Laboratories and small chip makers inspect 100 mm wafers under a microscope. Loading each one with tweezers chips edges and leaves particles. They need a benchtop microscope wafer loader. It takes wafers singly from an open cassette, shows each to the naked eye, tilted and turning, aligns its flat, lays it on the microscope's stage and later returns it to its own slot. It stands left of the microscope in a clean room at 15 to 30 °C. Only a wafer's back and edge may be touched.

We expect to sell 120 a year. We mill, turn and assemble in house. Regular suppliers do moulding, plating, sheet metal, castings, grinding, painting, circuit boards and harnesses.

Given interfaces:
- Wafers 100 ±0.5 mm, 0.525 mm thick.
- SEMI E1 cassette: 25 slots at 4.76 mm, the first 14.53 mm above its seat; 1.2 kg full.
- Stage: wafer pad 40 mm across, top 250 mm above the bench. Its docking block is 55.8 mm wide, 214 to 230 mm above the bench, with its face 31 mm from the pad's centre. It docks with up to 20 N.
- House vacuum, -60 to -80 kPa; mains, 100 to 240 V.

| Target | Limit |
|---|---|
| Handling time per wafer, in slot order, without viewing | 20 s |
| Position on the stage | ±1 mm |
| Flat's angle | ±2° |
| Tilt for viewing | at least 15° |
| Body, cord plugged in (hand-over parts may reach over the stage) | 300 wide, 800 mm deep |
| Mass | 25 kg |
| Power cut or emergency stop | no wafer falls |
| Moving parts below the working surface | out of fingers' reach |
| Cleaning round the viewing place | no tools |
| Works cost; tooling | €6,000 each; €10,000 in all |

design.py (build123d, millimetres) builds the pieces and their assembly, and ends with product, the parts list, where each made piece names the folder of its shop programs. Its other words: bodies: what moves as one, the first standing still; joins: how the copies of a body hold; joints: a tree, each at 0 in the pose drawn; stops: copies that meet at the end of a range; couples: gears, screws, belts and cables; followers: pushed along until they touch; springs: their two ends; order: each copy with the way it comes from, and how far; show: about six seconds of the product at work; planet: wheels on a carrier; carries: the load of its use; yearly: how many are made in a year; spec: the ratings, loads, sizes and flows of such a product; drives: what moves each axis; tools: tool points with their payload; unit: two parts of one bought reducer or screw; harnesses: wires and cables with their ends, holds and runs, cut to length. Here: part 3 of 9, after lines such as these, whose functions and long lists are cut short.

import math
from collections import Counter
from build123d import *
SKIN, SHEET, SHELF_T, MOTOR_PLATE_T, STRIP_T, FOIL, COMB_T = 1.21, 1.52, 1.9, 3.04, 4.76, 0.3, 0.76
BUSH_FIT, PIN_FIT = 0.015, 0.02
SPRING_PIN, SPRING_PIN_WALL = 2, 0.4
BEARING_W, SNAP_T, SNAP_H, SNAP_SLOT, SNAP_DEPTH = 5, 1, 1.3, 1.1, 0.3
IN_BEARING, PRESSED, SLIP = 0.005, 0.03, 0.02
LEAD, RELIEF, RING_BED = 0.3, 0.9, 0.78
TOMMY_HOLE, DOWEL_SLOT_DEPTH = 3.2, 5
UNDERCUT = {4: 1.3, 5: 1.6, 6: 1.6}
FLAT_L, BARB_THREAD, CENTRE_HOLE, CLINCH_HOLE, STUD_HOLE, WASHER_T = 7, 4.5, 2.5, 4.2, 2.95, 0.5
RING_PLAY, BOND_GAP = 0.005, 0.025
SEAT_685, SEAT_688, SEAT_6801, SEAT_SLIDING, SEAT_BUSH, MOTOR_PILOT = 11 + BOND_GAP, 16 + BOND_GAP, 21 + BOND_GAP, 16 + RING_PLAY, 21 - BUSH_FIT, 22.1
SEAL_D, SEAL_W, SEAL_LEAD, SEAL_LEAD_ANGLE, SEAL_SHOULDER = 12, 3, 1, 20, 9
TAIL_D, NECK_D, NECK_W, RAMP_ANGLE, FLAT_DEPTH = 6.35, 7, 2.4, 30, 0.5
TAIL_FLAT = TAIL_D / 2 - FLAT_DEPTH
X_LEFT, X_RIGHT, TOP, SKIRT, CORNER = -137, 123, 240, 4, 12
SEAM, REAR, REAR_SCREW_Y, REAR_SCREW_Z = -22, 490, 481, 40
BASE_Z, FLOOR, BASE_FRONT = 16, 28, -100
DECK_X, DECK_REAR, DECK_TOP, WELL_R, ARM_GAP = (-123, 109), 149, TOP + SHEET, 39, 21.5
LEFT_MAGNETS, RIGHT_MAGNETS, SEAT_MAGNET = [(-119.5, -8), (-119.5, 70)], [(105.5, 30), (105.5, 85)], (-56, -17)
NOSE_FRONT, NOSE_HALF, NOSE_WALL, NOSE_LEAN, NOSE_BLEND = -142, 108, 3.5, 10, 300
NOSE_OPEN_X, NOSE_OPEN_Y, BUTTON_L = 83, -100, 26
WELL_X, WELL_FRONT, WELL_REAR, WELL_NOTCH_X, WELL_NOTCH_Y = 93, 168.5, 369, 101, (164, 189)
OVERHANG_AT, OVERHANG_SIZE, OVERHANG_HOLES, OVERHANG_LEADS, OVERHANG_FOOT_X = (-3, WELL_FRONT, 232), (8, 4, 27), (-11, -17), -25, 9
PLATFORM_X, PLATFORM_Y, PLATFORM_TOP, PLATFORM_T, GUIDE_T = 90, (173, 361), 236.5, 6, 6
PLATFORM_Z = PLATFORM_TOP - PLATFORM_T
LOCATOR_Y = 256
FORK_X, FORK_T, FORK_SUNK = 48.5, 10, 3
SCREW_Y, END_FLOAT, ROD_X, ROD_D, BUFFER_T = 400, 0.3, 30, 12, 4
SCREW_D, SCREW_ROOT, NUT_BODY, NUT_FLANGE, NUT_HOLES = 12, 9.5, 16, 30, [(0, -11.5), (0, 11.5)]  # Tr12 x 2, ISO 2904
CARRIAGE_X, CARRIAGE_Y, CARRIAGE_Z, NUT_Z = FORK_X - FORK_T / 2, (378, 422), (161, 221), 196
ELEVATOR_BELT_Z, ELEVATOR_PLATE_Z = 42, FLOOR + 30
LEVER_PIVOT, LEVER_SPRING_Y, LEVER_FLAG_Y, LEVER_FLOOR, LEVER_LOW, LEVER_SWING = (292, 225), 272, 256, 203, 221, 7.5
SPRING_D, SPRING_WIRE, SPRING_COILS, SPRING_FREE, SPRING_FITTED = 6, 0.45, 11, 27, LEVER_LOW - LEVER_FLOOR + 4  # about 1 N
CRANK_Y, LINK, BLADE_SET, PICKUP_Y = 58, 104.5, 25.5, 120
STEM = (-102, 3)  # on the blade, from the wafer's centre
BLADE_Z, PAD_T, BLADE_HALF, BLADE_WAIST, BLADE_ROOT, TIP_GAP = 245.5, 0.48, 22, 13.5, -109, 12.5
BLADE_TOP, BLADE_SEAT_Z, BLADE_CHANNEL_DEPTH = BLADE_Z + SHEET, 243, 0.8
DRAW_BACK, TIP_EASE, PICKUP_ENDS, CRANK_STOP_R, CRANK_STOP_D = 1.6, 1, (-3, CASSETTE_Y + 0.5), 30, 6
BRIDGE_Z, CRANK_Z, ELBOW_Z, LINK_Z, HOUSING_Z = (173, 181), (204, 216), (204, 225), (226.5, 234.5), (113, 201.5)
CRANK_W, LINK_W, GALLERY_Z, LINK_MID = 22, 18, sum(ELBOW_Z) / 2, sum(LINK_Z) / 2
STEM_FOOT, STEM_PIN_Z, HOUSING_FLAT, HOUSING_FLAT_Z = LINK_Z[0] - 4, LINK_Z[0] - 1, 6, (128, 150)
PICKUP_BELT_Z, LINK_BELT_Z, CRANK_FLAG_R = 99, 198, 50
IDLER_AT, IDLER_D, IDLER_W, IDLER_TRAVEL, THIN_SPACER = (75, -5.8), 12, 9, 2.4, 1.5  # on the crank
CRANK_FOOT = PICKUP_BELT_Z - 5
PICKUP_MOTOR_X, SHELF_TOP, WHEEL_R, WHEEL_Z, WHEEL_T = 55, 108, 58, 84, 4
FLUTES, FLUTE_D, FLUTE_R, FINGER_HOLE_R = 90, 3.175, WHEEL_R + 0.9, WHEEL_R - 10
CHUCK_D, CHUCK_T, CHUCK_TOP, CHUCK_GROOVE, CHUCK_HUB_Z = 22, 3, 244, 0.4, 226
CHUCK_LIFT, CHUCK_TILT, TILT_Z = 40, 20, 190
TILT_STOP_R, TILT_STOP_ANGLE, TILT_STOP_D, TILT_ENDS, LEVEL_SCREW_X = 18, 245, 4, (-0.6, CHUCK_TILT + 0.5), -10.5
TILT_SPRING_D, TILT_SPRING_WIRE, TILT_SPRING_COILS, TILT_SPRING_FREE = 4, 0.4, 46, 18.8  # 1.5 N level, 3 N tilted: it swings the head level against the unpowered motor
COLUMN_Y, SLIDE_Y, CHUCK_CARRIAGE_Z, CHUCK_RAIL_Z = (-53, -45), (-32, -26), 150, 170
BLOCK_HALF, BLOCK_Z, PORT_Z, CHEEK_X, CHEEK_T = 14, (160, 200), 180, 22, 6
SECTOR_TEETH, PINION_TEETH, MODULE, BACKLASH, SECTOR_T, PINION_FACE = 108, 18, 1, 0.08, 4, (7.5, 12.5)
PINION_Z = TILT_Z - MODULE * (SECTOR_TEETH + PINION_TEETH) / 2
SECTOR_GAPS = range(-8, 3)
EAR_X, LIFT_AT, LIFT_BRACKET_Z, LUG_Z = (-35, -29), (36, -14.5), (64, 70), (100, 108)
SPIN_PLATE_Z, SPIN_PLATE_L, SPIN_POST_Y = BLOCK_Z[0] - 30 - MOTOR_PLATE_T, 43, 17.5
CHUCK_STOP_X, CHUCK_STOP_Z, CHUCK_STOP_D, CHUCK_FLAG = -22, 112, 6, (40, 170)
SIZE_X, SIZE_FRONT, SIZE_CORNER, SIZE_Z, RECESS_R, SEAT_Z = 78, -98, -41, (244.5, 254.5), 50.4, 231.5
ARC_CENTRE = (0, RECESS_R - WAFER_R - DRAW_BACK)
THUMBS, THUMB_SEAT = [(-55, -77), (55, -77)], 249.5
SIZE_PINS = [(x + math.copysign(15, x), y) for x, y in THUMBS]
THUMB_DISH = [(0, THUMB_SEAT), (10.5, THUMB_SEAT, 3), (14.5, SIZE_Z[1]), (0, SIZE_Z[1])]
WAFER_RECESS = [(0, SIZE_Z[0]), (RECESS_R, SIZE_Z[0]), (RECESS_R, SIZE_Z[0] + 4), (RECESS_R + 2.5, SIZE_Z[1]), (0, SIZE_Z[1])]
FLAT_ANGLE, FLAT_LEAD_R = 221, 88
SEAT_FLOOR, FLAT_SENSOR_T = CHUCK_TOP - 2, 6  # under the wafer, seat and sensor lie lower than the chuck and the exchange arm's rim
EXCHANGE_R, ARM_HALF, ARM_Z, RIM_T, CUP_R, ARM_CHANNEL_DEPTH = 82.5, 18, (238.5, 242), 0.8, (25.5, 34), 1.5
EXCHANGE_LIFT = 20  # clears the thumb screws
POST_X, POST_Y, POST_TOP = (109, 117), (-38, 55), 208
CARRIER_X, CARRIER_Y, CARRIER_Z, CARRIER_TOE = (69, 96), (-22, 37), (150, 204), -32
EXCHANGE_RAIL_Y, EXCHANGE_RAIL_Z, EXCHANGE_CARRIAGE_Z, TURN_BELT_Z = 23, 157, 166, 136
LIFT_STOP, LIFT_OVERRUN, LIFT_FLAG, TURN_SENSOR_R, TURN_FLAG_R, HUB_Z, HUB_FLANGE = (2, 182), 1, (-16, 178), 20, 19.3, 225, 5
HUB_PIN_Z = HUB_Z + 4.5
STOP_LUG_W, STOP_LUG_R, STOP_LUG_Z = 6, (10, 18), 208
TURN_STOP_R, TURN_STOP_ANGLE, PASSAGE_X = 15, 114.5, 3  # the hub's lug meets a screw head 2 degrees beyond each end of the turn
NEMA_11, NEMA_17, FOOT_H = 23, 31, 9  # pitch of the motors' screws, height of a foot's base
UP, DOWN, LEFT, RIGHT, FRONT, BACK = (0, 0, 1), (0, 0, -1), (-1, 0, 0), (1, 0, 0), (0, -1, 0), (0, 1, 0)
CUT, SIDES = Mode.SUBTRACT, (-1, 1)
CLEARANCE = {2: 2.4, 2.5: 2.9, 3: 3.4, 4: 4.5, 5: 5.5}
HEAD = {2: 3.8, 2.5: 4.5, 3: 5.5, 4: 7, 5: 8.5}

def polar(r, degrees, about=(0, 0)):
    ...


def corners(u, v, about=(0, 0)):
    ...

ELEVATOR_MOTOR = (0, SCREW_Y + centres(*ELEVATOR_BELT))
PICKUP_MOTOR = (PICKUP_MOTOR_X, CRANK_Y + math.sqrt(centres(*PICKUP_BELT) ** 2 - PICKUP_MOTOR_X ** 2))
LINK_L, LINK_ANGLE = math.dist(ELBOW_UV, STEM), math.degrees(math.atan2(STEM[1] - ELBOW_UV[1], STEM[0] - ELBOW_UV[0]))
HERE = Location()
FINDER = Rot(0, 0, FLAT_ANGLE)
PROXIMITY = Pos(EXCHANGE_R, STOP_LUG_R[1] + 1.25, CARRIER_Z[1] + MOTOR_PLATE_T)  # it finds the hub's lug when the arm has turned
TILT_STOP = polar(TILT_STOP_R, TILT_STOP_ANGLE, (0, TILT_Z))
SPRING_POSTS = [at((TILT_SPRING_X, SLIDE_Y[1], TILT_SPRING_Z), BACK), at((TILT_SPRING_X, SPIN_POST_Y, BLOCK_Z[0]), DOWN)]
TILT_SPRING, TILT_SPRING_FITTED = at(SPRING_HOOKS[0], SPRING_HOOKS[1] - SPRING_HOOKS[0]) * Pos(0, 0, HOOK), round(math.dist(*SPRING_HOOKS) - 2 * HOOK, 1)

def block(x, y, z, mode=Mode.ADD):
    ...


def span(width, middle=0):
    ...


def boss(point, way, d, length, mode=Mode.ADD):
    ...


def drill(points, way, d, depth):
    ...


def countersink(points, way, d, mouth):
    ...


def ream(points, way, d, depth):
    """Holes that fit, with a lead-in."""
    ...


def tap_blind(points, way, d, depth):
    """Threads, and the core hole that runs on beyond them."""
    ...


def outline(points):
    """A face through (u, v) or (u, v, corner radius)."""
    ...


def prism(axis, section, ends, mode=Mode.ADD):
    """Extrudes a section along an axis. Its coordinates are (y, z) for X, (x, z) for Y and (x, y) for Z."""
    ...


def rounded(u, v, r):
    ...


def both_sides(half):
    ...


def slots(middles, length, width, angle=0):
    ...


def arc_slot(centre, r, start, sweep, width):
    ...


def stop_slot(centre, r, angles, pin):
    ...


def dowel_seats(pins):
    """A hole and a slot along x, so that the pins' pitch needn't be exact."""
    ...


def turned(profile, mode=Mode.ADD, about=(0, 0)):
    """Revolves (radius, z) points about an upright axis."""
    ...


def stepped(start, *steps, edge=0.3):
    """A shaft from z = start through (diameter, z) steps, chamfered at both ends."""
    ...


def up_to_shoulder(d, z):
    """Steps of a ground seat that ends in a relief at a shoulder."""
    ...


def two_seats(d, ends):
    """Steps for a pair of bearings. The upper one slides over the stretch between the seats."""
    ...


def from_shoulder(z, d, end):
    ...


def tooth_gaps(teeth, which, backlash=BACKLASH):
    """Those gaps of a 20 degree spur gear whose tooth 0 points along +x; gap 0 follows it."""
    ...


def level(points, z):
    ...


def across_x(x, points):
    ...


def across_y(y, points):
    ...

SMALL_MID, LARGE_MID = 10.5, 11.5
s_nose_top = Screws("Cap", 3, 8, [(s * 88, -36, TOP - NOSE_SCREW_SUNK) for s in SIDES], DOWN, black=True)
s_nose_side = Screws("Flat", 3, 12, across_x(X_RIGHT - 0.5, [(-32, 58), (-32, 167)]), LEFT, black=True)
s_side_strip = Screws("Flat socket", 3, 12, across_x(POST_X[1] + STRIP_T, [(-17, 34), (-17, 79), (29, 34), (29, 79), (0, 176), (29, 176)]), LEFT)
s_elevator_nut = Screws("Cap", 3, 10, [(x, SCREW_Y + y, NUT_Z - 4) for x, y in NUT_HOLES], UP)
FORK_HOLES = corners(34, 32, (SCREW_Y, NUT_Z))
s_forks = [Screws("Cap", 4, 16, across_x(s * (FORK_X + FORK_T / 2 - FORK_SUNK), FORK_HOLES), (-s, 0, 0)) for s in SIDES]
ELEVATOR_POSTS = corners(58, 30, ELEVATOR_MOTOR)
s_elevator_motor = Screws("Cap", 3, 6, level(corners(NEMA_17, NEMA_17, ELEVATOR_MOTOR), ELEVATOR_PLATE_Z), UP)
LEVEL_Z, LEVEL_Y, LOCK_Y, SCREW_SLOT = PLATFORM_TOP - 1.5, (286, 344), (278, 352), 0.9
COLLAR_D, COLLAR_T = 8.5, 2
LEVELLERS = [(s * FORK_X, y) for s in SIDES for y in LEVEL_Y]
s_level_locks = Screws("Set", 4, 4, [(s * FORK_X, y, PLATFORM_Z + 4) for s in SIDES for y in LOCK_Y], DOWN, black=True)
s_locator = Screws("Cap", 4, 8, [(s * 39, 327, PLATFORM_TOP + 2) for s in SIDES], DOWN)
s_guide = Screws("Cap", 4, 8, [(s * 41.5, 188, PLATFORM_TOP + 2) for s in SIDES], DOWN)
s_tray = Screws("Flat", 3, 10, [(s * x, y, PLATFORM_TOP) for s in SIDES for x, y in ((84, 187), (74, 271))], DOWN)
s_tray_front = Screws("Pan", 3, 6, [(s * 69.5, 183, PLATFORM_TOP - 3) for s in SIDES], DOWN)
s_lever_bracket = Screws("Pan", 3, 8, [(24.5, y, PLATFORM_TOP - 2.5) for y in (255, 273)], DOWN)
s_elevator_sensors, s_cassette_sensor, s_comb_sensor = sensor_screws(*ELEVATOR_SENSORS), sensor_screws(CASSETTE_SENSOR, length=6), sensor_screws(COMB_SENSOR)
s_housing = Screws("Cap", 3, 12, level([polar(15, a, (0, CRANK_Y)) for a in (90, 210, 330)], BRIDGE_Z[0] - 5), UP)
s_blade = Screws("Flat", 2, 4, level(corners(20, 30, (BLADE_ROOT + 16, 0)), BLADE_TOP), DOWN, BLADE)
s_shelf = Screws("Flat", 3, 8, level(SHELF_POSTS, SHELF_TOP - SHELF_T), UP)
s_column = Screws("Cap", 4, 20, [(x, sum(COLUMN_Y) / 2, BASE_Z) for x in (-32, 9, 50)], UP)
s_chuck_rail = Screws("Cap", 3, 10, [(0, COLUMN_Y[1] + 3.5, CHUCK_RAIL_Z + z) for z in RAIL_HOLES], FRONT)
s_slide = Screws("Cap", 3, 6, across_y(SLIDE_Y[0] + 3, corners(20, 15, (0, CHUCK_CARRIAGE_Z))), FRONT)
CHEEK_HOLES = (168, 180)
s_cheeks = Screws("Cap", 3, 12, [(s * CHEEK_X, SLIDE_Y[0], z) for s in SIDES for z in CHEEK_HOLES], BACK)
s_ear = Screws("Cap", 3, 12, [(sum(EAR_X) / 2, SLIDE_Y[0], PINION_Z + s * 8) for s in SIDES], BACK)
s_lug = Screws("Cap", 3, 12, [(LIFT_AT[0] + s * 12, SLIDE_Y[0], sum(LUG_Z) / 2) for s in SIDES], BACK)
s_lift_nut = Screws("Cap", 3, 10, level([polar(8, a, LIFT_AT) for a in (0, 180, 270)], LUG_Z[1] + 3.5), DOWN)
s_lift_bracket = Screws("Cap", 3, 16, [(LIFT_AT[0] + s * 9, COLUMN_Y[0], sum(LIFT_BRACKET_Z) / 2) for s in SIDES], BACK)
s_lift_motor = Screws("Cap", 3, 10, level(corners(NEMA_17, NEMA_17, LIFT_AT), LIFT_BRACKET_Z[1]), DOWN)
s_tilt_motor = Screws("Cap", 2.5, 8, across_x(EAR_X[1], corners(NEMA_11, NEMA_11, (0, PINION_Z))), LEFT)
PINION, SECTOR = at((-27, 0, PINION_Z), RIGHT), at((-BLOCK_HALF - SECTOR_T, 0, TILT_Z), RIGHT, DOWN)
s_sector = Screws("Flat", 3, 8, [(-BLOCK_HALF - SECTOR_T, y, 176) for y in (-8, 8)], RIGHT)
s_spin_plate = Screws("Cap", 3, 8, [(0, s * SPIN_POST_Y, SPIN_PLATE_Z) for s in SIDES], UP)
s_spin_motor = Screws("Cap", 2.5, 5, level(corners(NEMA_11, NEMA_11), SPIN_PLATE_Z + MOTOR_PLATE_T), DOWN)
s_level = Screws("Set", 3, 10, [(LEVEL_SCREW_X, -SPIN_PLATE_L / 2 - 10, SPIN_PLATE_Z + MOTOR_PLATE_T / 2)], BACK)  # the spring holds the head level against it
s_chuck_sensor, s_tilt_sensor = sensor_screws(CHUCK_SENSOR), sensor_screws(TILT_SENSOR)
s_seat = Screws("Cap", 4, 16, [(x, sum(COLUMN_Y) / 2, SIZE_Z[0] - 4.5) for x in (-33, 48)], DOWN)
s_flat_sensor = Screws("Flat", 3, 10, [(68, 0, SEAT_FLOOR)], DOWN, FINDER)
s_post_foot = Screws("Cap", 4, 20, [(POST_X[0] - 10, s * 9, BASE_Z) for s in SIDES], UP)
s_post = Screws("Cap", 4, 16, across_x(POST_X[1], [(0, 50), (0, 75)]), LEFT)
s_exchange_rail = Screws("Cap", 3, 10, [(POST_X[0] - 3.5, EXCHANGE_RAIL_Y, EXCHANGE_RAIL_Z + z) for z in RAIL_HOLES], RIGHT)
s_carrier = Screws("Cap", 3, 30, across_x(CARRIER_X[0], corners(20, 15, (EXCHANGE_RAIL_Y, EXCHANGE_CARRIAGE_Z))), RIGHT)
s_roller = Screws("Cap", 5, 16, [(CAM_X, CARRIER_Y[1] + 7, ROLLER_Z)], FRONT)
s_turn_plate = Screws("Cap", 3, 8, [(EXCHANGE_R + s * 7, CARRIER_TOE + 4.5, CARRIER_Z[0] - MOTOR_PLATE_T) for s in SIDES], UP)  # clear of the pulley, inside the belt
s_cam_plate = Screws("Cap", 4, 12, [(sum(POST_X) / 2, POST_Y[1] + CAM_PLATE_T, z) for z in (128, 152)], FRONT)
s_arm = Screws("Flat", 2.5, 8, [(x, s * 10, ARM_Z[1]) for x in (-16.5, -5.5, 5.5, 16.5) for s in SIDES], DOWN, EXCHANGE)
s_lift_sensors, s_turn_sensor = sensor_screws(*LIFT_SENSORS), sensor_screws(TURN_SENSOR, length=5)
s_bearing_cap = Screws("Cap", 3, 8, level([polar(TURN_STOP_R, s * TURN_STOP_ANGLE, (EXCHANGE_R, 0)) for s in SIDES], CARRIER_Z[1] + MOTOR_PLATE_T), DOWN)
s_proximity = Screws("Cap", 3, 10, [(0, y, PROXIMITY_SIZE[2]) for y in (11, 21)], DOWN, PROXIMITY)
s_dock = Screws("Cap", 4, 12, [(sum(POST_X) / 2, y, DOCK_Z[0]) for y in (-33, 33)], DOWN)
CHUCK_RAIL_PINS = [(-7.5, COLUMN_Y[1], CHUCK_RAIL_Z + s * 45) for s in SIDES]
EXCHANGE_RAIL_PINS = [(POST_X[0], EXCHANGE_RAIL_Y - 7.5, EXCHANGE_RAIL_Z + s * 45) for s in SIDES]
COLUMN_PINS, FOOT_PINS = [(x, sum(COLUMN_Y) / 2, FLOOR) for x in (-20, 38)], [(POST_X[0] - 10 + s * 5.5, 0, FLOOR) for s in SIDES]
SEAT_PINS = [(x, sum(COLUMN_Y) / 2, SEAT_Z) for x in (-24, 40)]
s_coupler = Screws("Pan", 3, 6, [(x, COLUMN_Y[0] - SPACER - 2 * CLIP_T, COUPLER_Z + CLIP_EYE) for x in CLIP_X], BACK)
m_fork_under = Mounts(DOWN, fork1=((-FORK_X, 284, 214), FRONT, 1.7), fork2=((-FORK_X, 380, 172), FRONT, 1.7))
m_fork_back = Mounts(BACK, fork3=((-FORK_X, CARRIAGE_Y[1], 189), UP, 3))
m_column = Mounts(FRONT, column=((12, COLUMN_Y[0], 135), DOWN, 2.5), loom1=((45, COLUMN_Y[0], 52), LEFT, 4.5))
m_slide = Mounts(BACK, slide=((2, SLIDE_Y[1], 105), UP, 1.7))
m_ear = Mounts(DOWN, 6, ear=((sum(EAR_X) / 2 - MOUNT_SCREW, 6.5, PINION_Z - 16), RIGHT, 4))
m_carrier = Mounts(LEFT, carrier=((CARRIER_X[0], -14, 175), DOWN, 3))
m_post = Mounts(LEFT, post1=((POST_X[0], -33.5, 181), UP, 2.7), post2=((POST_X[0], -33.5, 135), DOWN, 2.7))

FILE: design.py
def make_elevator_carriage():
    with BuildPart() as carriage:
        prism("Y", both_sides([(CARRIAGE_X, CARRIAGE_Z[1]), (CARRIAGE_X, CARRIAGE_Z[0]), (16, CARRIAGE_Z[0]), (16, NUT_Z)]), CARRIAGE_Y)
        ream([(s * ROD_X, SCREW_Y, CARRIAGE_Z[0]) for s in SIDES], UP, SEAT_BUSH, 57)
        drill([(s * ROD_X, SCREW_Y, CARRIAGE_Z[0]) for s in SIDES], UP, 14, 60)
        drill([(0, SCREW_Y, NUT_Z)], UP, NUT_BODY + 0.5, 25)
        for screws in (s_elevator_nut, *s_forks):
            screws.tap()
    return carriage.part


def make_elevator_fork():
    """Serves on either side, so it is counterbored from both."""
    with BuildPart() as fork:
        prism("X", [(271, PLATFORM_Z), (359, PLATFORM_Z), (359, CARRIAGE_Z[1], 5.5), (CARRIAGE_Y[1], CARRIAGE_Z[1]), (CARRIAGE_Y[1], 172), (368, 172), (300, 214, 20), (271, 214)], span(FORK_T))
        drill(across_x(-FORK_T / 2, FORK_HOLES), RIGHT, CLEARANCE[4], FORK_T)
        for s in SIDES:
            drill(across_x(s * FORK_T / 2, FORK_HOLES), (-s, 0, 0), HEAD[4] + 0.5, FORK_SUNK)
        ream([(FORK_T / 2, SCREW_Y, NUT_Z)], LEFT, SPRING_PIN, FORK_T)  # flag
        s_comb_sensor.tap(through=13, frame=Pos(FORK_X, 0))
        for screws in (m_fork_under, m_fork_back):
            screws.tap(frame=Pos(FORK_X, 0))
        tap_blind([(0, y, PLATFORM_Z) for y in LEVEL_Y], DOWN, 5, 10)
    return fork.part


def make_elevator_motor_plate():
    with BuildPart() as plate:
        prism("Z", rounded(span(68), span(44, ELEVATOR_MOTOR[1]), 3), (ELEVATOR_PLATE_Z, ELEVATOR_PLATE_Z + MOTOR_PLATE_T))
        drill([(*ELEVATOR_MOTOR, ELEVATOR_PLATE_Z)], UP, 22.3, 4)
        prism("Z", slots(ELEVATOR_POSTS, 5.4, 3.4, 90), span(10, ELEVATOR_PLATE_Z), CUT)  # to tighten the belt
        s_elevator_motor.clear(4)
    return plate.part


def make_platform():
    spare = [(80, 351), (29, 345), (55.5, 316.5), (55.5, 305), (46, 308.5), (46, 297), (77, 299), (77, 284), (10, 219)]  # M3, for the guides of other cassettes
    pairs = [(s * 81, y) for s in SIDES for y in (196.5, 209)]
    with BuildPart() as platform:
        block(span(2 * PLATFORM_X), PLATFORM_Y, (PLATFORM_Z, PLATFORM_TOP))
        prism("Z", slots([(0, 263.5)], 41, 14, 90), (PLATFORM_Z, PLATFORM_TOP), CUT)
        prism("Z", slots([(s * FORK_X, y) for s in SIDES for y in (283.5, 346.5)], 21, 18.5), (LEVEL_Z - 0.2, PLATFORM_TOP), CUT)
        prism("Z", slots([(p.X, 176) for p in s_tray_front.points], 30, 7, 90), (PLATFORM_TOP - 3, PLATFORM_TOP), CUT)
        prism("Z", slots(pairs, 10, 5), (PLATFORM_TOP - 1, PLATFORM_TOP), CUT)
        drill([(x + s * 2.5, y, PLATFORM_TOP) for x, y in pairs for s in SIDES], DOWN, 2.5, PLATFORM_T)
        drill(level([(0, 345), *((s * x, y) for x, y in spare for s in SIDES)], PLATFORM_TOP), DOWN, 3, PLATFORM_T)
        drill(level(LEVELLERS, PLATFORM_TOP), DOWN, 5.5, PLATFORM_T)
        drill(level(LEVELLERS, LEVEL_Z), DOWN, COLLAR_D + 0.5, COLLAR_T)
        s_level_locks.bore(4, -2, 4, HERE)
        for screws in (s_locator, s_guide):
            screws.tap(through=9)
        s_tray.clear(PLATFORM_T)
        prism("Z", slots([(p.X, p.Y) for p in s_tray_front.points], 11, CLEARANCE[3], 90), (PLATFORM_Z, PLATFORM_TOP), CUT)
        s_lever_bracket.clear(PLATFORM_T, sunk=2.5)
    return platform.part


def make_platform_tray():
    with BuildPart() as tray:
        prism("Z", both_sides([(86, PLATFORM_Y[0] - 2, 1), (86, PLATFORM_Y[0] + 4), (88.5, PLATFORM_Y[0] + 8), (88.5, 278, 2), (62, 278, 2), (62, 238, 3)]), (PLATFORM_Z - SHEET, PLATFORM_Z))
        prism("Z", rounded(span(OVERHANG_SIZE[0] + 6, OVERHANG_AT[0]), (WELL_FRONT, PLATFORM_Y[0]), 1), (PLATFORM_Z - SHEET, PLATFORM_Z), CUT)  # it passes the overhang sensor
        for screws in (s_tray, s_tray_front):
            screws.bore(CLINCH_HOLE, 0, 9, HERE)
        s_guide.clear(10)
    return tray.part


def make_levelling_screw():
    with BuildPart() as screw:
        stepped(-12.5, (5, -COLLAR_T - UNDERCUT[5]), (3.8, -COLLAR_T), (COLLAR_D, 0), (11.5, 1.5))
        block(span(14), span(1.3), (1.5 - SCREW_SLOT, 3), CUT)
    return screw.part


def make_bar_locator():
    ends = (PLATFORM_TOP, PLATFORM_TOP + GUIDE_T)
    with BuildPart() as locator:
        prism("Z", both_sides([(30, LOCATOR_Y), (30, 266), (24, 266), (24, 317), (48, 317), (48, 336)]), ends)
        prism("Z", slots([(0, 261)], 50, 20, 90), ends, CUT)
        s_locator.clear(2, sunk=4)
    return locator.part


def make_stepped_guide():
    right = [(63.5, 172), (63.5, 182), (52.5, 182), (52.5, 197), (42, 197), (42, 210)]
    left = [(-37, 210), (-37, 204.5), (-42, 204.5), (-42, 197), (-47.5, 197), (-47.5, 191), (-52.5, 191), (-52.5, 182), (-58.5, 182), (-58.5, 176.5), (-63.5, 176.5), (-63.5, 172)]
    with BuildPart() as guide:
        prism("Z", right + left, (PLATFORM_TOP, PLATFORM_TOP + GUIDE_T))
        s_guide.clear(2, sunk=4)
    return guide.part


def make_lever_bracket():
    stop_y = 278
    stop_z = LEVER_PIVOT[1] - (LEVER_PIVOT[1] - LEVER_LOW) / math.cos(math.radians(LEVER_SWING)) - (LEVER_PIVOT[0] - stop_y) * math.tan(math.radians(LEVER_SWING))
    with BuildPart() as bracket:
        block((-14, 30), (245, 298), (LEVER_FLOOR - 4, LEVER_FLOOR))
        prism("Z", [(30, 245), (30, 298), (3.2, 298), (3.2, 286), (16, 286, 5), (16, 245)], (LEVER_FLOOR, PLATFORM_Z))
        prism("Z", [(30, 245), (30, 298), (-4, 298), (-4, stop_y), (16, stop_y, 5), (16, 245)], (LEVER_FLOOR, stop_z))
        tap_blind([(3.2, *LEVER_PIVOT)], RIGHT, 3, 8)
        drill([(0, LEVER_SPRING_Y, LEVER_FLOOR)], DOWN, SPRING_D + 0.4, 2)
        drill([(0, LEVER_SPRING_Y, LEVER_FLOOR)], DOWN, 2.5, 4)
        s_lever_bracket.tap()
        s_cassette_sensor.tap(through=8)
    return bracket.part


def make_cassette_lever():
    with BuildPart() as lever:
        prism("X", [(296, LEVER_LOW), (296, 229), (288, 229, 2), (287, PLATFORM_Z), (280, PLATFORM_Z, 2), (278, 236), (256, 240.5, 10), (246, 240.5, 4), (246, LEVER_LOW, 2)], span(6))
        drill([(-3, *LEVER_PIVOT)], RIGHT, 4.1, 6)
        prism("X", rounded(span(SPRING_D + 3.2, LEVER_SPRING_Y), span(4, LEVER_LOW), 1.5), span(6), CUT)  # the spring's seat
        drill([(0, y, LEVER_LOW) for y in (LEVER_SPRING_Y, LEVER_FLAG_Y)], UP, 2.9, 11)  # its guide pin, and the sensor's flag
    return lever.part


# ---------------------------------------------------------------- pickup

def through_seat(centre, ends, d, rings=False):
    for z, way in zip(ends, (UP, DOWN)):
        ream([(*centre, z)], way, d, ends[1] - ends[0])
        if rings:
            drill([(*centre, z + way[2] * (BEARING_W + SNAP_T - SNAP_SLOT))], way, round(d) + 2 * SNAP_DEPTH, SNAP_SLOT)

def make_crank_housing():
    """Its flat makes room for the chuck's motor at full tilt."""
    with BuildPart() as housing:
        stepped(HOUSING_Z[0], (22, BRIDGE_Z[0] - 5), (37, BRIDGE_Z[0]), *from_shoulder(BRIDGE_Z[0], 22 - 2 * SLIP, HOUSING_Z[1]))
        block(span(22), (-11, -HOUSING_FLAT), HOUSING_FLAT_Z, CUT)
        drill([(0, 0, HOUSING_Z[0])], UP, 9.5, HOUSING_Z[1] - HOUSING_Z[0])
        for z, way in zip(HOUSING_Z, (UP, DOWN)):
            drill([(0, 0, z)], way, 13, BEARING_W + 1)
            ream([(0, 0, z)], way, SEAT_688, BEARING_W)
        s_housing.clear(5, frame=Pos(0, -CRANK_Y))
    return housing.part


def make_crank_shaft():
    with BuildPart() as shaft:
        stepped(CRANK_FOOT, (8 - SLIP, HOUSING_Z[0]), (8 + IN_BEARING, HOUSING_Z[0] + 5), (8 - SLIP, HOUSING_Z[1] - 5), (8 + IN_BEARING, HOUSING_Z[1]), (8 - SLIP, CRANK_Z[1]))
        for z in (PICKUP_BELT_Z + 8, sum(CRANK_Z) / 2):
            block((-5, -3.5), span(8), span(FLAT_L, z), CUT)
        drill([(0, 0, CRANK_FOOT)], UP, 2.5, CRANK_Z[1] - CRANK_FOOT)
        for z, way in ((CRANK_FOOT, UP), (CRANK_Z[1], DOWN)):
            drill([(0, 0, z)], way, 3, BARB_THREAD)
    return shaft.part


def make_crank():
    with BuildPart() as crank:
        prism("Z", slots([(LINK / 2, 0)], LINK + CRANK_W, CRANK_W), ELBOW_Z)
        block((-CRANK_W, LINK - 13), span(CRANK_W), (CRANK_Z[1], ELBOW_Z[1]), CUT)
        ream([(0, 0, CRANK_Z[0])], UP, 8, 12)
        drill([(0, 0, sum(CRANK_Z) / 2)], LEFT, 3, 12)
        ream([(CRANK_FLAG_R, 0, CRANK_Z[0])], UP, SPRING_PIN, 12)
        ream([(CRANK_STOP_R, 0, CRANK_Z[0])], UP, CRANK_STOP_D - PIN_FIT, 12)
        prism("Z", slots([IDLER_AT], CLEARANCE[3] + IDLER_TRAVEL, CLEARANCE[3], 90), CRANK_Z, CUT)  # to tighten the belt
        prism("Z", [(LINK, 0), (LINK + CRANK_W / 2, 0), (LINK + CRANK_W / 2, CRANK_W / 2, 7), (LINK, CRANK_W / 2)], ELBOW_Z)
        through_seat((LINK, 0), ELBOW_Z, SEAT_SLIDING)
        drill([(LINK, 0, GALLERY_Z)], BACK, 3, CRANK_W / 2)
    return crank.part


def seal_sleeve(ends):
    half, d = (ends[1] - ends[0]) / 2 - BEARING_W, 16 - 3 * SLIP
    r, seat = SEAL_D / 2, half - SEAL_LEAD
    bore = [(SEAL_SHOULDER / 2, seat - SEAL_W), (r, seat - SEAL_W), (r, seat), (r + SEAL_LEAD * math.tan(math.radians(SEAL_LEAD_ANGLE)), half), (0, half)]
    stepped(-half, (d, -2), (14.5, 2), (d, half), edge=0.2)
    turned(bore + [(radius, -z) for radius, z in bore[::-1]], CUT)
    drill([(0, 0, 0)], BACK, 1.5, d)


def ramp(d, z, way):
    """From a diameter at z outward, to beyond the shaft."""
    return [(d / 2, z), (5, z + way * (5 - d / 2) / math.tan(math.radians(RAMP_ANGLE)))]


def port_neck(z):
    return ramp(NECK_D, z + NECK_W / 2, 1)[::-1] + ramp(NECK_D, z - NECK_W / 2, -1)


def sealed_shaft(tail, ends, *top):
    """A shaft with its tail between those heights, bearings at those ends and its port midway; top gives the steps above them."""
    port, d = sum(ends) / 2, TAIL_D - SLIP
    stepped(tail[0], (d, tail[1]), (8 - RING_PLAY, ends[1] - BEARING_W), *up_to_shoulder(8 + IN_BEARING, ends[1]), *top)
    turned([*ramp(d, tail[1], 1), (5, tail[1])], CUT)
    turned(port_neck(port), CUT)
    block((TAIL_FLAT, 5), span(8), (tail[0], tail[0] + FLAT_L), CUT)
    drill([(0, 0, port)], RIGHT, 2, 5)


def make_seal_sleeve():
    with BuildPart() as sleeve:
        seal_sleeve(ELBOW_Z)
    return sleeve.part


def make_elbow_shaft():
    low = LINK_BELT_Z - LARGE_MID
    with BuildPart() as shaft:
        sealed_shaft((low, ELBOW_Z[0] - THIN_SPACER + 0.1), ELBOW_Z, (10.5, LINK_Z[0]), *from_shoulder(LINK_Z[0], 8 + PRESSED, LINK_Z[1]))
        drill([(0, 0, low)], UP, 2.5, LINK_MID + 1.5 - low)
        drill([(0, 0, low)], UP, 3, 5)  # for the plug
        drill([(0, 0, LINK_MID)], RIGHT, 2, 5)
    return shaft.part


def make_pickup_link():
    """Pressed on the elbow shaft, and drilled from there to the blade's stem. A cross pin sets the stem's angle, and retaining compound seals it."""
    with BuildPart() as link:
        prism("Z", slots([(LINK_L / 2, 0)], LINK_L + LINK_W, LINK_W), (STEM_FOOT, LINK_Z[1]))
        block((-LINK_W, LINK_L - LINK_W / 2), span(LINK_W), (STEM_FOOT, LINK_Z[0]), CUT)
        ream([(0, 0, LINK_Z[0])], UP, 8, 8)
        ream([(LINK_L, 0, LINK_Z[1])], DOWN, 8, LINK_Z[1] - STEM_FOOT)
        drill([(LINK_L, LINK_W / 2, STEM_PIN_Z)], FRONT, SPRING_PIN, LINK_W)
        drill([(0, 0, LINK_MID)], RIGHT, 3.3, LINK_L)
        for x, way in ((0, LEFT), (LINK_L, RIGHT)):
            drill([(x, 0, LINK_MID)], way, 4, LINK_W / 2)
    return link.part


def make_blade_seat():
    """The plate under the blade's root, and the stem that runs in the deck's slot."""
    r, heel, half = 4 - 0.015, BLADE_ROOT - 5, BLADE_HALF - 1
    with BuildPart() as seat:
        turned([(0, STEM_FOOT), (r - LEAD, STEM_FOOT), (r, STEM_FOOT + LEAD), (r, LINK_Z[1]), (4.5, LINK_Z[1]), (4.5, BLADE_SEAT_Z), (0, BLADE_SEAT_Z)], about=STEM)
        prism("Z", [(heel, 6 - half), (heel + 6, -half), (-83, -half), (-80, 3 - half), (-80, half, 3), (heel + 6, half), (heel, half - 6)], (BLADE_SEAT_Z, BLADE_Z))
        drill([(*STEM, BLADE_Z)], DOWN, 2, BLADE_Z - LINK_MID + 1.5)
        drill([(*STEM, BLADE_Z)], DOWN, 4.6, RING_BED)
        drill([(*STEM, LINK_MID)], (*polar(1, LINK_ANGLE + 180), 0), 1.5, 5)
        drill([(*polar(5, LINK_ANGLE + 90, STEM), STEM_PIN_Z)], (*polar(1, LINK_ANGLE - 90), 0), SPRING_PIN, 10)
        s_blade.tap(through=5)
    return seat.part


TIP_R = (BLADE_HALF + TIP_GAP) / 2
BLADE_PORT = (-math.sqrt(TIP_R ** 2 - STEM[1] ** 2), STEM[1])
BLADE_CHANNEL = ((STEM[0] + BLADE_PORT[0]) / 2, STEM[1]), BLADE_PORT[0] - STEM[0]


def blade_tip(ends):
    eased = TIP_GAP + TIP_EASE
    boss((0, 0, ends[0]), UP, 2 * BLADE_HALF, ends[1] - ends[0])
    block((0, 30), span(50), ends, CUT)
    prism("Z", [(0, BLADE_HALF), (13, BLADE_HALF), (15, BLADE_HALF - 2), (15, eased + 2), (13, eased), (0, eased)], ends)
    prism("Z", [(0, -BLADE_HALF), (12, 3 - BLADE_HALF), (12, -TIP_GAP - 3), (0, -TIP_GAP)], ends)
    prism("Z", slots([(0, TIP_EASE / 2)], TIP_GAP + eased, 2 * TIP_GAP, 90), ends, CUT)


def blade_blank():
    ends = (BLADE_Z, BLADE_TOP)
    with BuildPart() as blank:
        prism("Z", [(BLADE_ROOT, BLADE_HALF - 4), (BLADE_ROOT + 4, BLADE_HALF), (0, BLADE_HALF), (0, -BLADE_WAIST), (-75, -BLADE_WAIST), (-82, -BLADE_HALF), (BLADE_ROOT + 4, -BLADE_HALF), (BLADE_ROOT, 4 - BLADE_HALF)], ends)
        blade_tip(ends)
    return blank.part


def make_pickup_blade():
    blank, (middle, length) = blade_blank(), BLADE_CHANNEL
    with BuildPart() as blade:
        add(blank)
        prism("Z", slots([middle], length + 7, 7), (BLADE_Z, BLADE_Z + FOIL), CUT)  # vacuum channel and the bed of its cover
        prism("Z", slots([middle], length + 3, 3), (BLADE_Z, BLADE_Z + BLADE_CHANNEL_DEPTH), CUT)
        drill([(*BLADE_PORT, BLADE_Z)], UP, 1.5, 2)
        s_blade.clear(SHEET)
    return blade.part


def make_pickup_pad():
    with BuildPart() as pad:
        blade_tip((0, PAD_T))
        prism("Z", arc_slot((0, 0), TIP_R, 90, 180, 2), (0, PAD_T), CUT)
    return pad.part


def make_blade_foil():
    middle, length = BLADE_CHANNEL
    with BuildPart() as foil:
        prism("Z", slots([middle], length + 6.7, 6.7), (0, FOIL))
        drill([(*STEM, 0)], UP, 2, FOIL)
    return foil.part


def make_motor_shelf():
    with BuildPart() as shelf:
        prism("Z", [(7, 100, 2), (107.5, 100, 2), (107.5, 178, 2), (94.5, 178, 2), (94.5, 166, 2), (7, 166, 2)], (SHELF_TOP - SHELF_T, SHELF_TOP))
        for middles, d in (([PICKUP_MOTOR], 22.3), (corners(NEMA_17, NEMA_17, PICKUP_MOTOR), CLEARANCE[3])):
            prism("Z", slots(middles, d + 2, d, 90), span(10, SHELF_TOP), CUT)  # to tighten the belt
        s_shelf.clear(SHELF_T)
    return shelf.part


def make_shelf_post():
    height = BRIDGE_Z[0] - SHELF_TOP
    with BuildPart() as post:
        stepped(0, (12.7, height), (3, height + UNDERCUT[4]), (4, height + 7))
        tap_blind([(0, 0, 0)], UP, 3, 8)
        drill([(-7, 0, height - 12)], RIGHT, TOMMY_HOLE, 14)
    return post.part


def fluted_wheel():
    with BuildPart() as wheel:
        turned([(2.5, -8), (7, -8), (7, 0), (WHEEL_R, 0), (WHEEL_R, WHEEL_T), (2.5, WHEEL_T)])
        drill(level([polar(FLUTE_R, 360 / FLUTES * k) for k in range(FLUTES)], 0), UP, FLUTE_D, WHEEL_T)
    return wheel.part


def make_hand_wheel():
    """Turns the pickup by hand through the hatch."""
    blank = fluted_wheel()
    with BuildPart() as wheel:
        add(blank)
        drill([(FINGER_HOLE_R, 0, 0)], UP, 7, WHEEL_T)
        prism("Z", [(*polar(r, angle), 2.5) for r, angle in ((38, 27), (52, 27), (52, 52), (38, 52))], (0, WHEEL_T), CUT)  # window
        drill([(0, 0, -4)], RIGHT, 3, 8)
    return wheel.part


# ---------------------------------------------------------------- chuck

def make_chuck_column():
    with BuildPart() as column:
        block((-40, 58), COLUMN_Y, (FLOOR, SEAT_Z))
        prism("Y", slots([(CHUCK_STOP_X, CHUCK_STOP_Z + CHUCK_LIFT / 2)], CHUCK_LIFT + CHUCK_STOP_D, CHUCK_STOP_D + 1, 90), COLUMN_Y, CUT)
        s_column.tap()
        s_seat.tap()
        for screws in (s_chuck_rail, s_chuck_sensor, m_column):
            screws.tap(through=12)
        s_coupler.tap(through=20)
        prism("Y", rounded(span(40, CHUCK_FLAG[0] + 15), span(20, CHUCK_FLAG[1] - 26), 5), COLUMN_Y, CUT)  # the sensor's leads pass here
        s_lift_bracket.clear(8)
        ream(CHUCK_RAIL_PINS, FRONT, 3 - PIN_FIT, 8)
        dowel_seats(COLUMN_PINS)
        ream(SEAT_PINS, DOWN, 3 - PIN_FIT, 8)
        s_level.bore(3.2, -22, 0, HERE)  # for its key
        for screws in (s_cheeks, s_ear):
            screws.bore(7, -22, 0, HERE)  # the screws and their key pass here
    return column.part


def make_chuck_slide():
    with BuildPart() as slide:
        block((-36, 52), SLIDE_Y, (LUG_Z[0], 186))
        s_slide.clear(3, sunk=3)
        for screws in (s_cheeks, s_ear, s_lug):
            screws.clear(6)
        s_tilt_sensor.tap(through=9)
        m_slide.tap(through=9)
        s_level.bore(3, -1, 6, HERE)
        drill([SPRING_POSTS[0].position], FRONT, 3, 6)
        ream([(CHUCK_STOP_X, SLIDE_Y[0], CHUCK_STOP_Z)], BACK, CHUCK_STOP_D - PIN_FIT, 6)
        ream(across_y(SLIDE_Y[0], [CHUCK_FLAG]), BACK, SPRING_PIN, 6)
    return slide.part


def make_nut_lug():
    with BuildPart() as lug:
        block(span(32, LIFT_AT[0]), (SLIDE_Y[1], LIFT_AT[1] + 10), LUG_Z)
        prism("Z", slots([(LIFT_AT[0], LIFT_AT[1] + 10)], 30.4, 10.4, 90), LUG_Z, CUT)
        s_lug.tap()
        s_lift_nut.tap(through=12)
    return lug.part


def make_lift_bracket():
    with BuildPart() as bracket:
        block(span(44, LIFT_AT[0]), (COLUMN_Y[1], LIFT_AT[1] + 22), LIFT_BRACKET_Z)
        ream([(*LIFT_AT, LIFT_BRACKET_Z[0])], UP, MOTOR_PILOT, 6)  # NEMA 17
        s_lift_motor.clear(6)
        s_lift_bracket.tap()
    return bracket.part


def make_tilt_cheek():
    with BuildPart() as cheek:
        prism("X", [(SLIDE_Y[1], 163), (3, 163, 4), (8, TILT_Z - 6, 4), (8, TILT_Z + 7.5, 6), (-8, TILT_Z + 7.5, 6), (SLIDE_Y[1], 186)], span(CHEEK_T))
        prism("X", stop_slot((0, TILT_Z), TILT_STOP_R, [TILT_STOP_ANGLE + end for end in TILT_ENDS], TILT_STOP_D), span(CHEEK_T), CUT)
        for s in SIDES:
            ream([(s * CHEEK_T / 2, 0, TILT_Z)], (-s, 0, 0), SEAT_685, CHEEK_T)
        tap_blind([(0, SLIDE_Y[1], z) for z in CHEEK_HOLES], BACK, 3, 7)
    return cheek.part


def make_tilt_motor_ear():
    with BuildPart() as ear:
        block(EAR_X, (SLIDE_Y[1], 16), span(32, PINION_Z))
        ream([(EAR_X[0], 0, PINION_Z)], RIGHT, MOTOR_PILOT, 6)  # NEMA 11
        s_tilt_motor.clear(6)
        s_ear.tap()
        m_ear.tap()
    return ear.part


def make_spindle_block():
    """Holds the spindle's two bearings, and between them the sleeve with its seals."""
    with BuildPart() as body:
        prism("X", both_sides([(21, BLOCK_Z[0]), (21, BLOCK_Z[0] + 6), (BLOCK_HALF, BLOCK_Z[0] + 6), (BLOCK_HALF, BLOCK_Z[1])]), span(2 * BLOCK_HALF))
        through_seat((0, 0), BLOCK_Z, SEAT_SLIDING)
        drill([(0, 0, PORT_Z)], BACK, 3, BLOCK_HALF)
        drill([SPRING_POSTS[1].position, *((0, s * SPIN_POST_Y, BLOCK_Z[0]) for s in SIDES)], UP, 3, 6)
        ream([(BLOCK_HALF, *TILT_STOP)], LEFT, TILT_STOP_D - PIN_FIT, 6.5)
        for s in SIDES:
            ream([(s * BLOCK_HALF, 0, TILT_Z)], (-s, 0, 0), 5, BLOCK_HALF)
        s_sector.tap()
    return body.part


def make_spindle_sleeve():
    with BuildPart() as sleeve:
        seal_sleeve(BLOCK_Z)
    return sleeve.part


def make_tilt_spring():
    return make_ring(TILT_SPRING_D - 2 * TILT_SPRING_WIRE, TILT_SPRING_D, TILT_SPRING_FITTED)


def make_trunnion():
    with BuildPart() as trunnion:
        stepped(-4.3, *up_to_shoulder(5 + PRESSED, 0), (6.8, 5), *from_shoulder(5, 5 - RING_PLAY, 10))
    return trunnion.part


def sector_blank():
    """About the tilt axis, with +x toward the pinion."""
    tip_r, tooth = MODULE * (SECTOR_TEETH / 2 + 1), 360 / SECTOR_TEETH
    rim = [polar(tip_r, n * tooth) for n in (SECTOR_GAPS[0] - 0.5, 0, SECTOR_GAPS[-1] + 1.5)]
    with BuildPart() as blank:
        with BuildSketch():
            with BuildLine():
                ThreePointArc(*rim)
                FilletPolyline(rim[2], (20, 13), (8, 13), (8, -13), (31, -13), rim[0], radius=4)
            make_face()
        extrude(amount=SECTOR_T, dir=UP)
        s_sector.clear(SECTOR_T, frame=SECTOR.inverse())
    return blank.part


def make_tilt_sector():
    blank, gaps = sector_blank(), tooth_gaps(SECTOR_TEETH, range(SECTOR_GAPS[0] - 1, SECTOR_GAPS[-1] + 2))
    with BuildPart() as sector:
        add(blank)
        extrude(gaps, amount=SECTOR_T, dir=UP, mode=CUT)
    return sector.part


def pinion_blank():
    with BuildPart() as blank:
        stepped(0, (13, PINION_FACE[0]), (MODULE * (PINION_TEETH + 2), PINION_FACE[1]))
        ream([(0, 0, 0)], UP, 5, 13)
        drill([(0, 0, 3.5)], RIGHT, 3, 7)
    return blank.part


def make_tilt_pinion():
    blank, gaps = pinion_blank(), tooth_gaps(PINION_TEETH, range(PINION_TEETH))
    with BuildPart() as pinion:
        add(blank)
        extrude(gaps, amount=PINION_FACE[1], dir=UP, mode=CUT)
    return pinion.part


def make_spin_motor_plate():
    with BuildPart() as plate:
        prism("Z", rounded(span(2 * BLOCK_HALF), span(SPIN_PLATE_L), 2), (SPIN_PLATE_Z, SPIN_PLATE_Z + MOTOR_PLATE_T))
        drill([(0, 0, SPIN_PLATE_Z)], UP, 22.3, 4)
        s_spin_plate.clear(4)
        s_spin_motor.clear(4)
    return plate.part


def make_chuck_spindle():
    low, top = BLOCK_Z[0] - 10.5, CHUCK_HUB_Z + 7
    with BuildPart() as spindle:
        sealed_shaft((low, BLOCK_Z[0] - 2.2), BLOCK_Z, (10, CHUCK_HUB_Z), *from_shoulder(CHUCK_HUB_Z, 8 + PRESSED, top))
        drill([(0, 0, top)], DOWN, 3, top - PORT_Z + 2)
        countersink([(0, 0, low)], UP, 0, CENTRE_HOLE)
    return spindle.part


def make_chuck_hub():
    with BuildPart() as hub:
        turned([(3, 0), (8, 0), (9, 1), (9, 15), (3, 15)])
        ream([(0, 0, 0)], UP, 8, 7.5)
        drill([(0, 0, 15)], DOWN, 10.1, RING_BED)
    return hub.part


def chuck_blank():
    with BuildPart() as blank:
        stepped(-9, (6, -CHUCK_T - UNDERCUT[6]), (4.6, -CHUCK_T), (CHUCK_D, 0), edge=0.5)
        drill([(0, 0, 0)], DOWN, 2, 9)
    return blank.part


def make_chuck():
    blank = chuck_blank()
    with BuildPart() as chuck:
        add(blank)
        for r in (3, 5.5, 8):
            turned([(r, 0), (r, -CHUCK_GROOVE), (r + 1.3, -CHUCK_GROOVE), (r + 1.3, 0)], CUT)
        prism("Z", slots([(0, 0)], 18, 1.3), (-CHUCK_GROOVE, 0), CUT)
    return chuck.part


def make_size_plate_seat():
    edge = NOSE_OPEN_X - 0.5
    with BuildPart() as seat:
        block(span(2 * edge), (SIZE_FRONT, SEAM), (SEAT_Z, TOP - 1))
        block(span(2 * SIZE_X), (SIZE_FRONT, SEAM), (SEAT_Z, SIZE_Z[0]))
        prism("Z", both_sides([(edge, -52), (edge, -44, 3.5), (94, -44), (94, -28), (edge, -28, 3.5), (edge, SEAM)]), (SEAT_Z, TOP - NOSE_WALL))  # ears under the nose
        prism("Z", Pos(SEAT_MAGNET[0], SEAM) * outline(both_sides([(14, -1), (14, 0), (10, 0, 3.5), (10, 10, 2)])), (SEAT_Z, TOP))  # lip under the deck
        drill([(*SEAT_MAGNET, TOP)], DOWN, 6.1, 3)
        prism("Z", [(-SIZE_X, SEAM), (-69, SEAM), (-SIZE_X, SIZE_CORNER)], (TOP - 1, SIZE_Z[0]), CUT)
        drill([(0, 0, SEAT_Z)], UP, 2 * WELL_R, 14)
        drill([(*ARC_CENTRE, SEAT_FLOOR)], UP, 2 * RECESS_R + 1.2, 3)
        prism("Z", FINDER * slots([(68, 0)], 64, 7), (SEAT_FLOOR - FLAT_SENSOR_T, SIZE_Z[0]), CUT)
        drill(level(THUMBS, SEAT_Z), UP, 4, 14)
        prism("Z", FINDER * slots([(FLAT_LEAD_R + 20, 0)], 47, 7), (SEAT_Z, SIZE_Z[0]), CUT)  # for the flat sensor's leads
        ream(level(SIZE_PINS, SIZE_Z[0]), DOWN, 4 - PIN_FIT, 14)
        dowel_seats(SEAT_PINS)
        s_seat.clear(9, sunk=4.5)
        s_nose_top.tap(through=9)
        s_flat_sensor.tap(through=14, frame=FINDER)
    return seat.part


def make_size_plate():
    """Its arc seats a 100 mm wafer just ahead of the chuck's axis. A centred wafer clears it by 1.6 in front and by 0.9 at its ends."""
    low, top = SIZE_Z
    with BuildPart() as plate:
        prism("Z", [(-SIZE_X, SIZE_FRONT), (SIZE_X, SIZE_FRONT), (SIZE_X, -27), (SIZE_X - 6, SEAM), (-22, SEAM), (-70.5, -29.5), (-SIZE_X, SIZE_CORNER)], SIZE_Z)
        turned(WAFER_RECESS, CUT, ARC_CENTRE)
        prism("Z", slots([(0, -45)], 30, 16, 90), SIZE_Z, CUT)  # room for tweezers
        prism("Z", FINDER * slots([(80, 0)], 80, 8), (low + 4, top), CUT)  # sight line of the flat finder
        prism("Z", FINDER * slots([(86, 0)], 24, 8), SIZE_Z, CUT)
        for x, y in THUMBS:
            turned(THUMB_DISH, CUT, (x, y))
            prism("Z", slots([(x, y)], 37, 6.5), (THUMB_SEAT - 1, top), CUT)
        drill(level(THUMBS, low), UP, CLEARANCE[4], 10)
        ream(level(SIZE_PINS, low), UP, 4.1, 10)
    return plate.part


def make_thumb_screw():
    with BuildPart() as screw:
        stepped(-14, (4, -UNDERCUT[4]), (3, 0), (15, 7.5), edge=0.5)
    return screw.part


# ---------------------------------------------------------------- exchange arm and dock

def make_post_foot():
    with BuildPart() as foot:
        block((POST_X[0] - 20, POST_X[0]), span(30), (FLOOR, 82))
        s_post_foot.tap()
        s_post.tap()
        dowel_seats(FOOT_PINS)
    return foot.part


def make_exchange_post():
    with BuildPart() as post:
        block(POST_X, POST_Y, (FLOOR, POST_TOP))
        prism("X", slots([(LIFT_STOP[0], LIFT_STOP[1] + EXCHANGE_LIFT / 2)], EXCHANGE_LIFT + 4 + 2 * LIFT_OVERRUN, 5, 90), POST_X, CUT)  # the cam never reaches its ends
        s_post.clear(8)
        for screws in (s_exchange_rail, s_lift_sensors, s_side_strip, s_nose_side, m_post):
            screws.tap(through=15)
        s_cam_plate.tap()
        ream(EXCHANGE_RAIL_PINS, RIGHT, 3 - PIN_FIT, 8)
        s_dock.tap()
    return post.part


def make_exchange_carrier():
    (front, rear), (low, top) = CARRIER_Y, CARRIER_Z
    with BuildPart() as carrier:
        prism("X", [(CARRIER_TOE, low), (rear, low), (rear, top), (front, top), (front, low + 20, 10), (CARRIER_TOE, low + 8)], CARRIER_X)
        block((CARRIER_X[1], CARRIER_X[1] + 4), (-3, EXCHANGE_RAIL_Y - 13.5), CARRIER_Z)  # the rail's carriage lies against this ledge
        through_seat((EXCHANGE_R, 0), CARRIER_Z, SEAT_6801, rings=True)
        s_carrier.clear(27)
        s_proximity.clear(12, frame=PROXIMITY)
        for screws in (s_roller, s_turn_plate, s_bearing_cap, m_carrier):
            screws.tap()
        ream([(CARRIER_X[1] + 4, *LIFT_STOP)], LEFT, 4 - PIN_FIT, 10)
        ream([(CARRIER_X[1], *LIFT_FLAG)], LEFT, SPRING_PIN, 11)
    return carrier.part


def make_bearing_cap():
    """Keeps the upper bearing in the carrier, and carries a sensor for each of the arm's two rest places."""
    with BuildPart() as cap:
        prism("Z", [(49, -11, 2), (CARRIER_X[0], -20, 2), (CARRIER_X[1], -20, 2), (CARRIER_X[1], 20, 2), (EXCHANGE_R + 6, 46, 2), (EXCHANGE_R - 6, 46, 2), (49, 11, 2)], (CARRIER_Z[1], CARRIER_Z[1] + MOTOR_PLATE_T))
        drill([(EXCHANGE_R, 0, CARRIER_Z[1])], UP, 15.5, 4)
        s_bearing_cap.clear(4)
        s_turn_sensor.tap(through=6)
        s_proximity.tap(through=11, frame=PROXIMITY)
    return cap.part

def make_exchange_shaft():
    """One passage for each end of the arm; O-rings in its top seal them to the arm."""
    low, passages = TURN_BELT_Z - 5, [(s * PASSAGE_X, 0) for s in SIDES]
    with BuildPart() as shaft:
        stepped(low, *two_seats(12, CARRIER_Z), (14, HUB_Z), *from_shoulder(HUB_Z, 12 + PRESSED, ARM_Z[0]))
        drill(level(passages, low), UP, 2.5, ARM_Z[0] - low)
        drill(level(passages, low), UP, 3, BARB_THREAD)
        countersink([(0, 0, low)], UP, 0, CENTRE_HOLE)
        drill(level(passages, ARM_Z[0]), DOWN, 4.6, RING_BED)
        block(span(8), (5.5, 7), span(FLAT_L, TURN_BELT_Z + 8), CUT)
        drill([(0, 7, HUB_PIN_Z)], FRONT, SPRING_PIN, 14)
    return shaft.part


def make_exchange_hub():
    with BuildPart() as hub:
        turned([(0, HUB_Z), (9, HUB_Z), (9, ARM_Z[0] - HUB_FLANGE), (23.5, ARM_Z[0] - HUB_FLANGE), (23.5, ARM_Z[0]), (0, ARM_Z[0])])
        block(span(50), span(40), (HUB_Z, TOP), Mode.INTERSECT)
        prism("Z", both_sides([(STOP_LUG_W / 2, -STOP_LUG_R[1]), (STOP_LUG_W / 2, -STOP_LUG_R[0], 7), polar(9, -43)]), (HUB_Z, ARM_Z[0]))
        block(span(STOP_LUG_W), [-r for r in STOP_LUG_R], (STOP_LUG_Z, HUB_Z))
        ream([(0, 0, HUB_Z)], UP, 12, 14)
        drill([(0, 10, HUB_PIN_Z)], FRONT, SPRING_PIN, 20)
        drill([(0, -STOP_LUG_R[1], HUB_PIN_Z)], BACK, 3, 9)  # for a punch
        drill([(-TURN_FLAG_R, 0, ARM_Z[0] - HUB_FLANGE)], UP, SPRING_PIN, 5)
        s_arm.tap(through=8.5)
    return hub.part


GROOVE_R, RIM_R = CUP_R[0] + 3, CUP_R[0] + 6
ARM_CHANNEL = (PASSAGE_X + EXCHANGE_R - GROOVE_R) / 2, EXCHANGE_R - GROOVE_R - PASSAGE_X


def arm_cup():
    """One C-shaped end, about the wafer's centre: it opens toward +x."""
    low, top = ARM_Z
    through = (low, top + RIM_T)
    with BuildPart() as cup:
        turned([(CUP_R[0], low), (CUP_R[1], low), (CUP_R[1], top), (RIM_R, top), (RIM_R, through[1]), (CUP_R[0], through[1])])
        prism("Z", [(0, 40), (0, 0), polar(45, 252), (40, -45), (40, 40)], through, CUT)
        prism("Z", [(0, CUP_R[0]), (28, CUP_R[0]), (28, 26.5), (15, 35.3, 12), (3.5, 32, 6), (0, CUP_R[1])], ARM_Z)
        prism("Z", [(0, CUP_R[0]), (23, CUP_R[0]), (23, 26.5), (10, RIM_R, 10), (0, RIM_R)], through)
        drill([(-8, -20.5, low)], UP, 16, 5)  # the pickup's prong passes here
        prism("Z", arc_slot((0, 0), GROOVE_R, 95, 128, 2), (top, through[1]), CUT)
    return cup.part
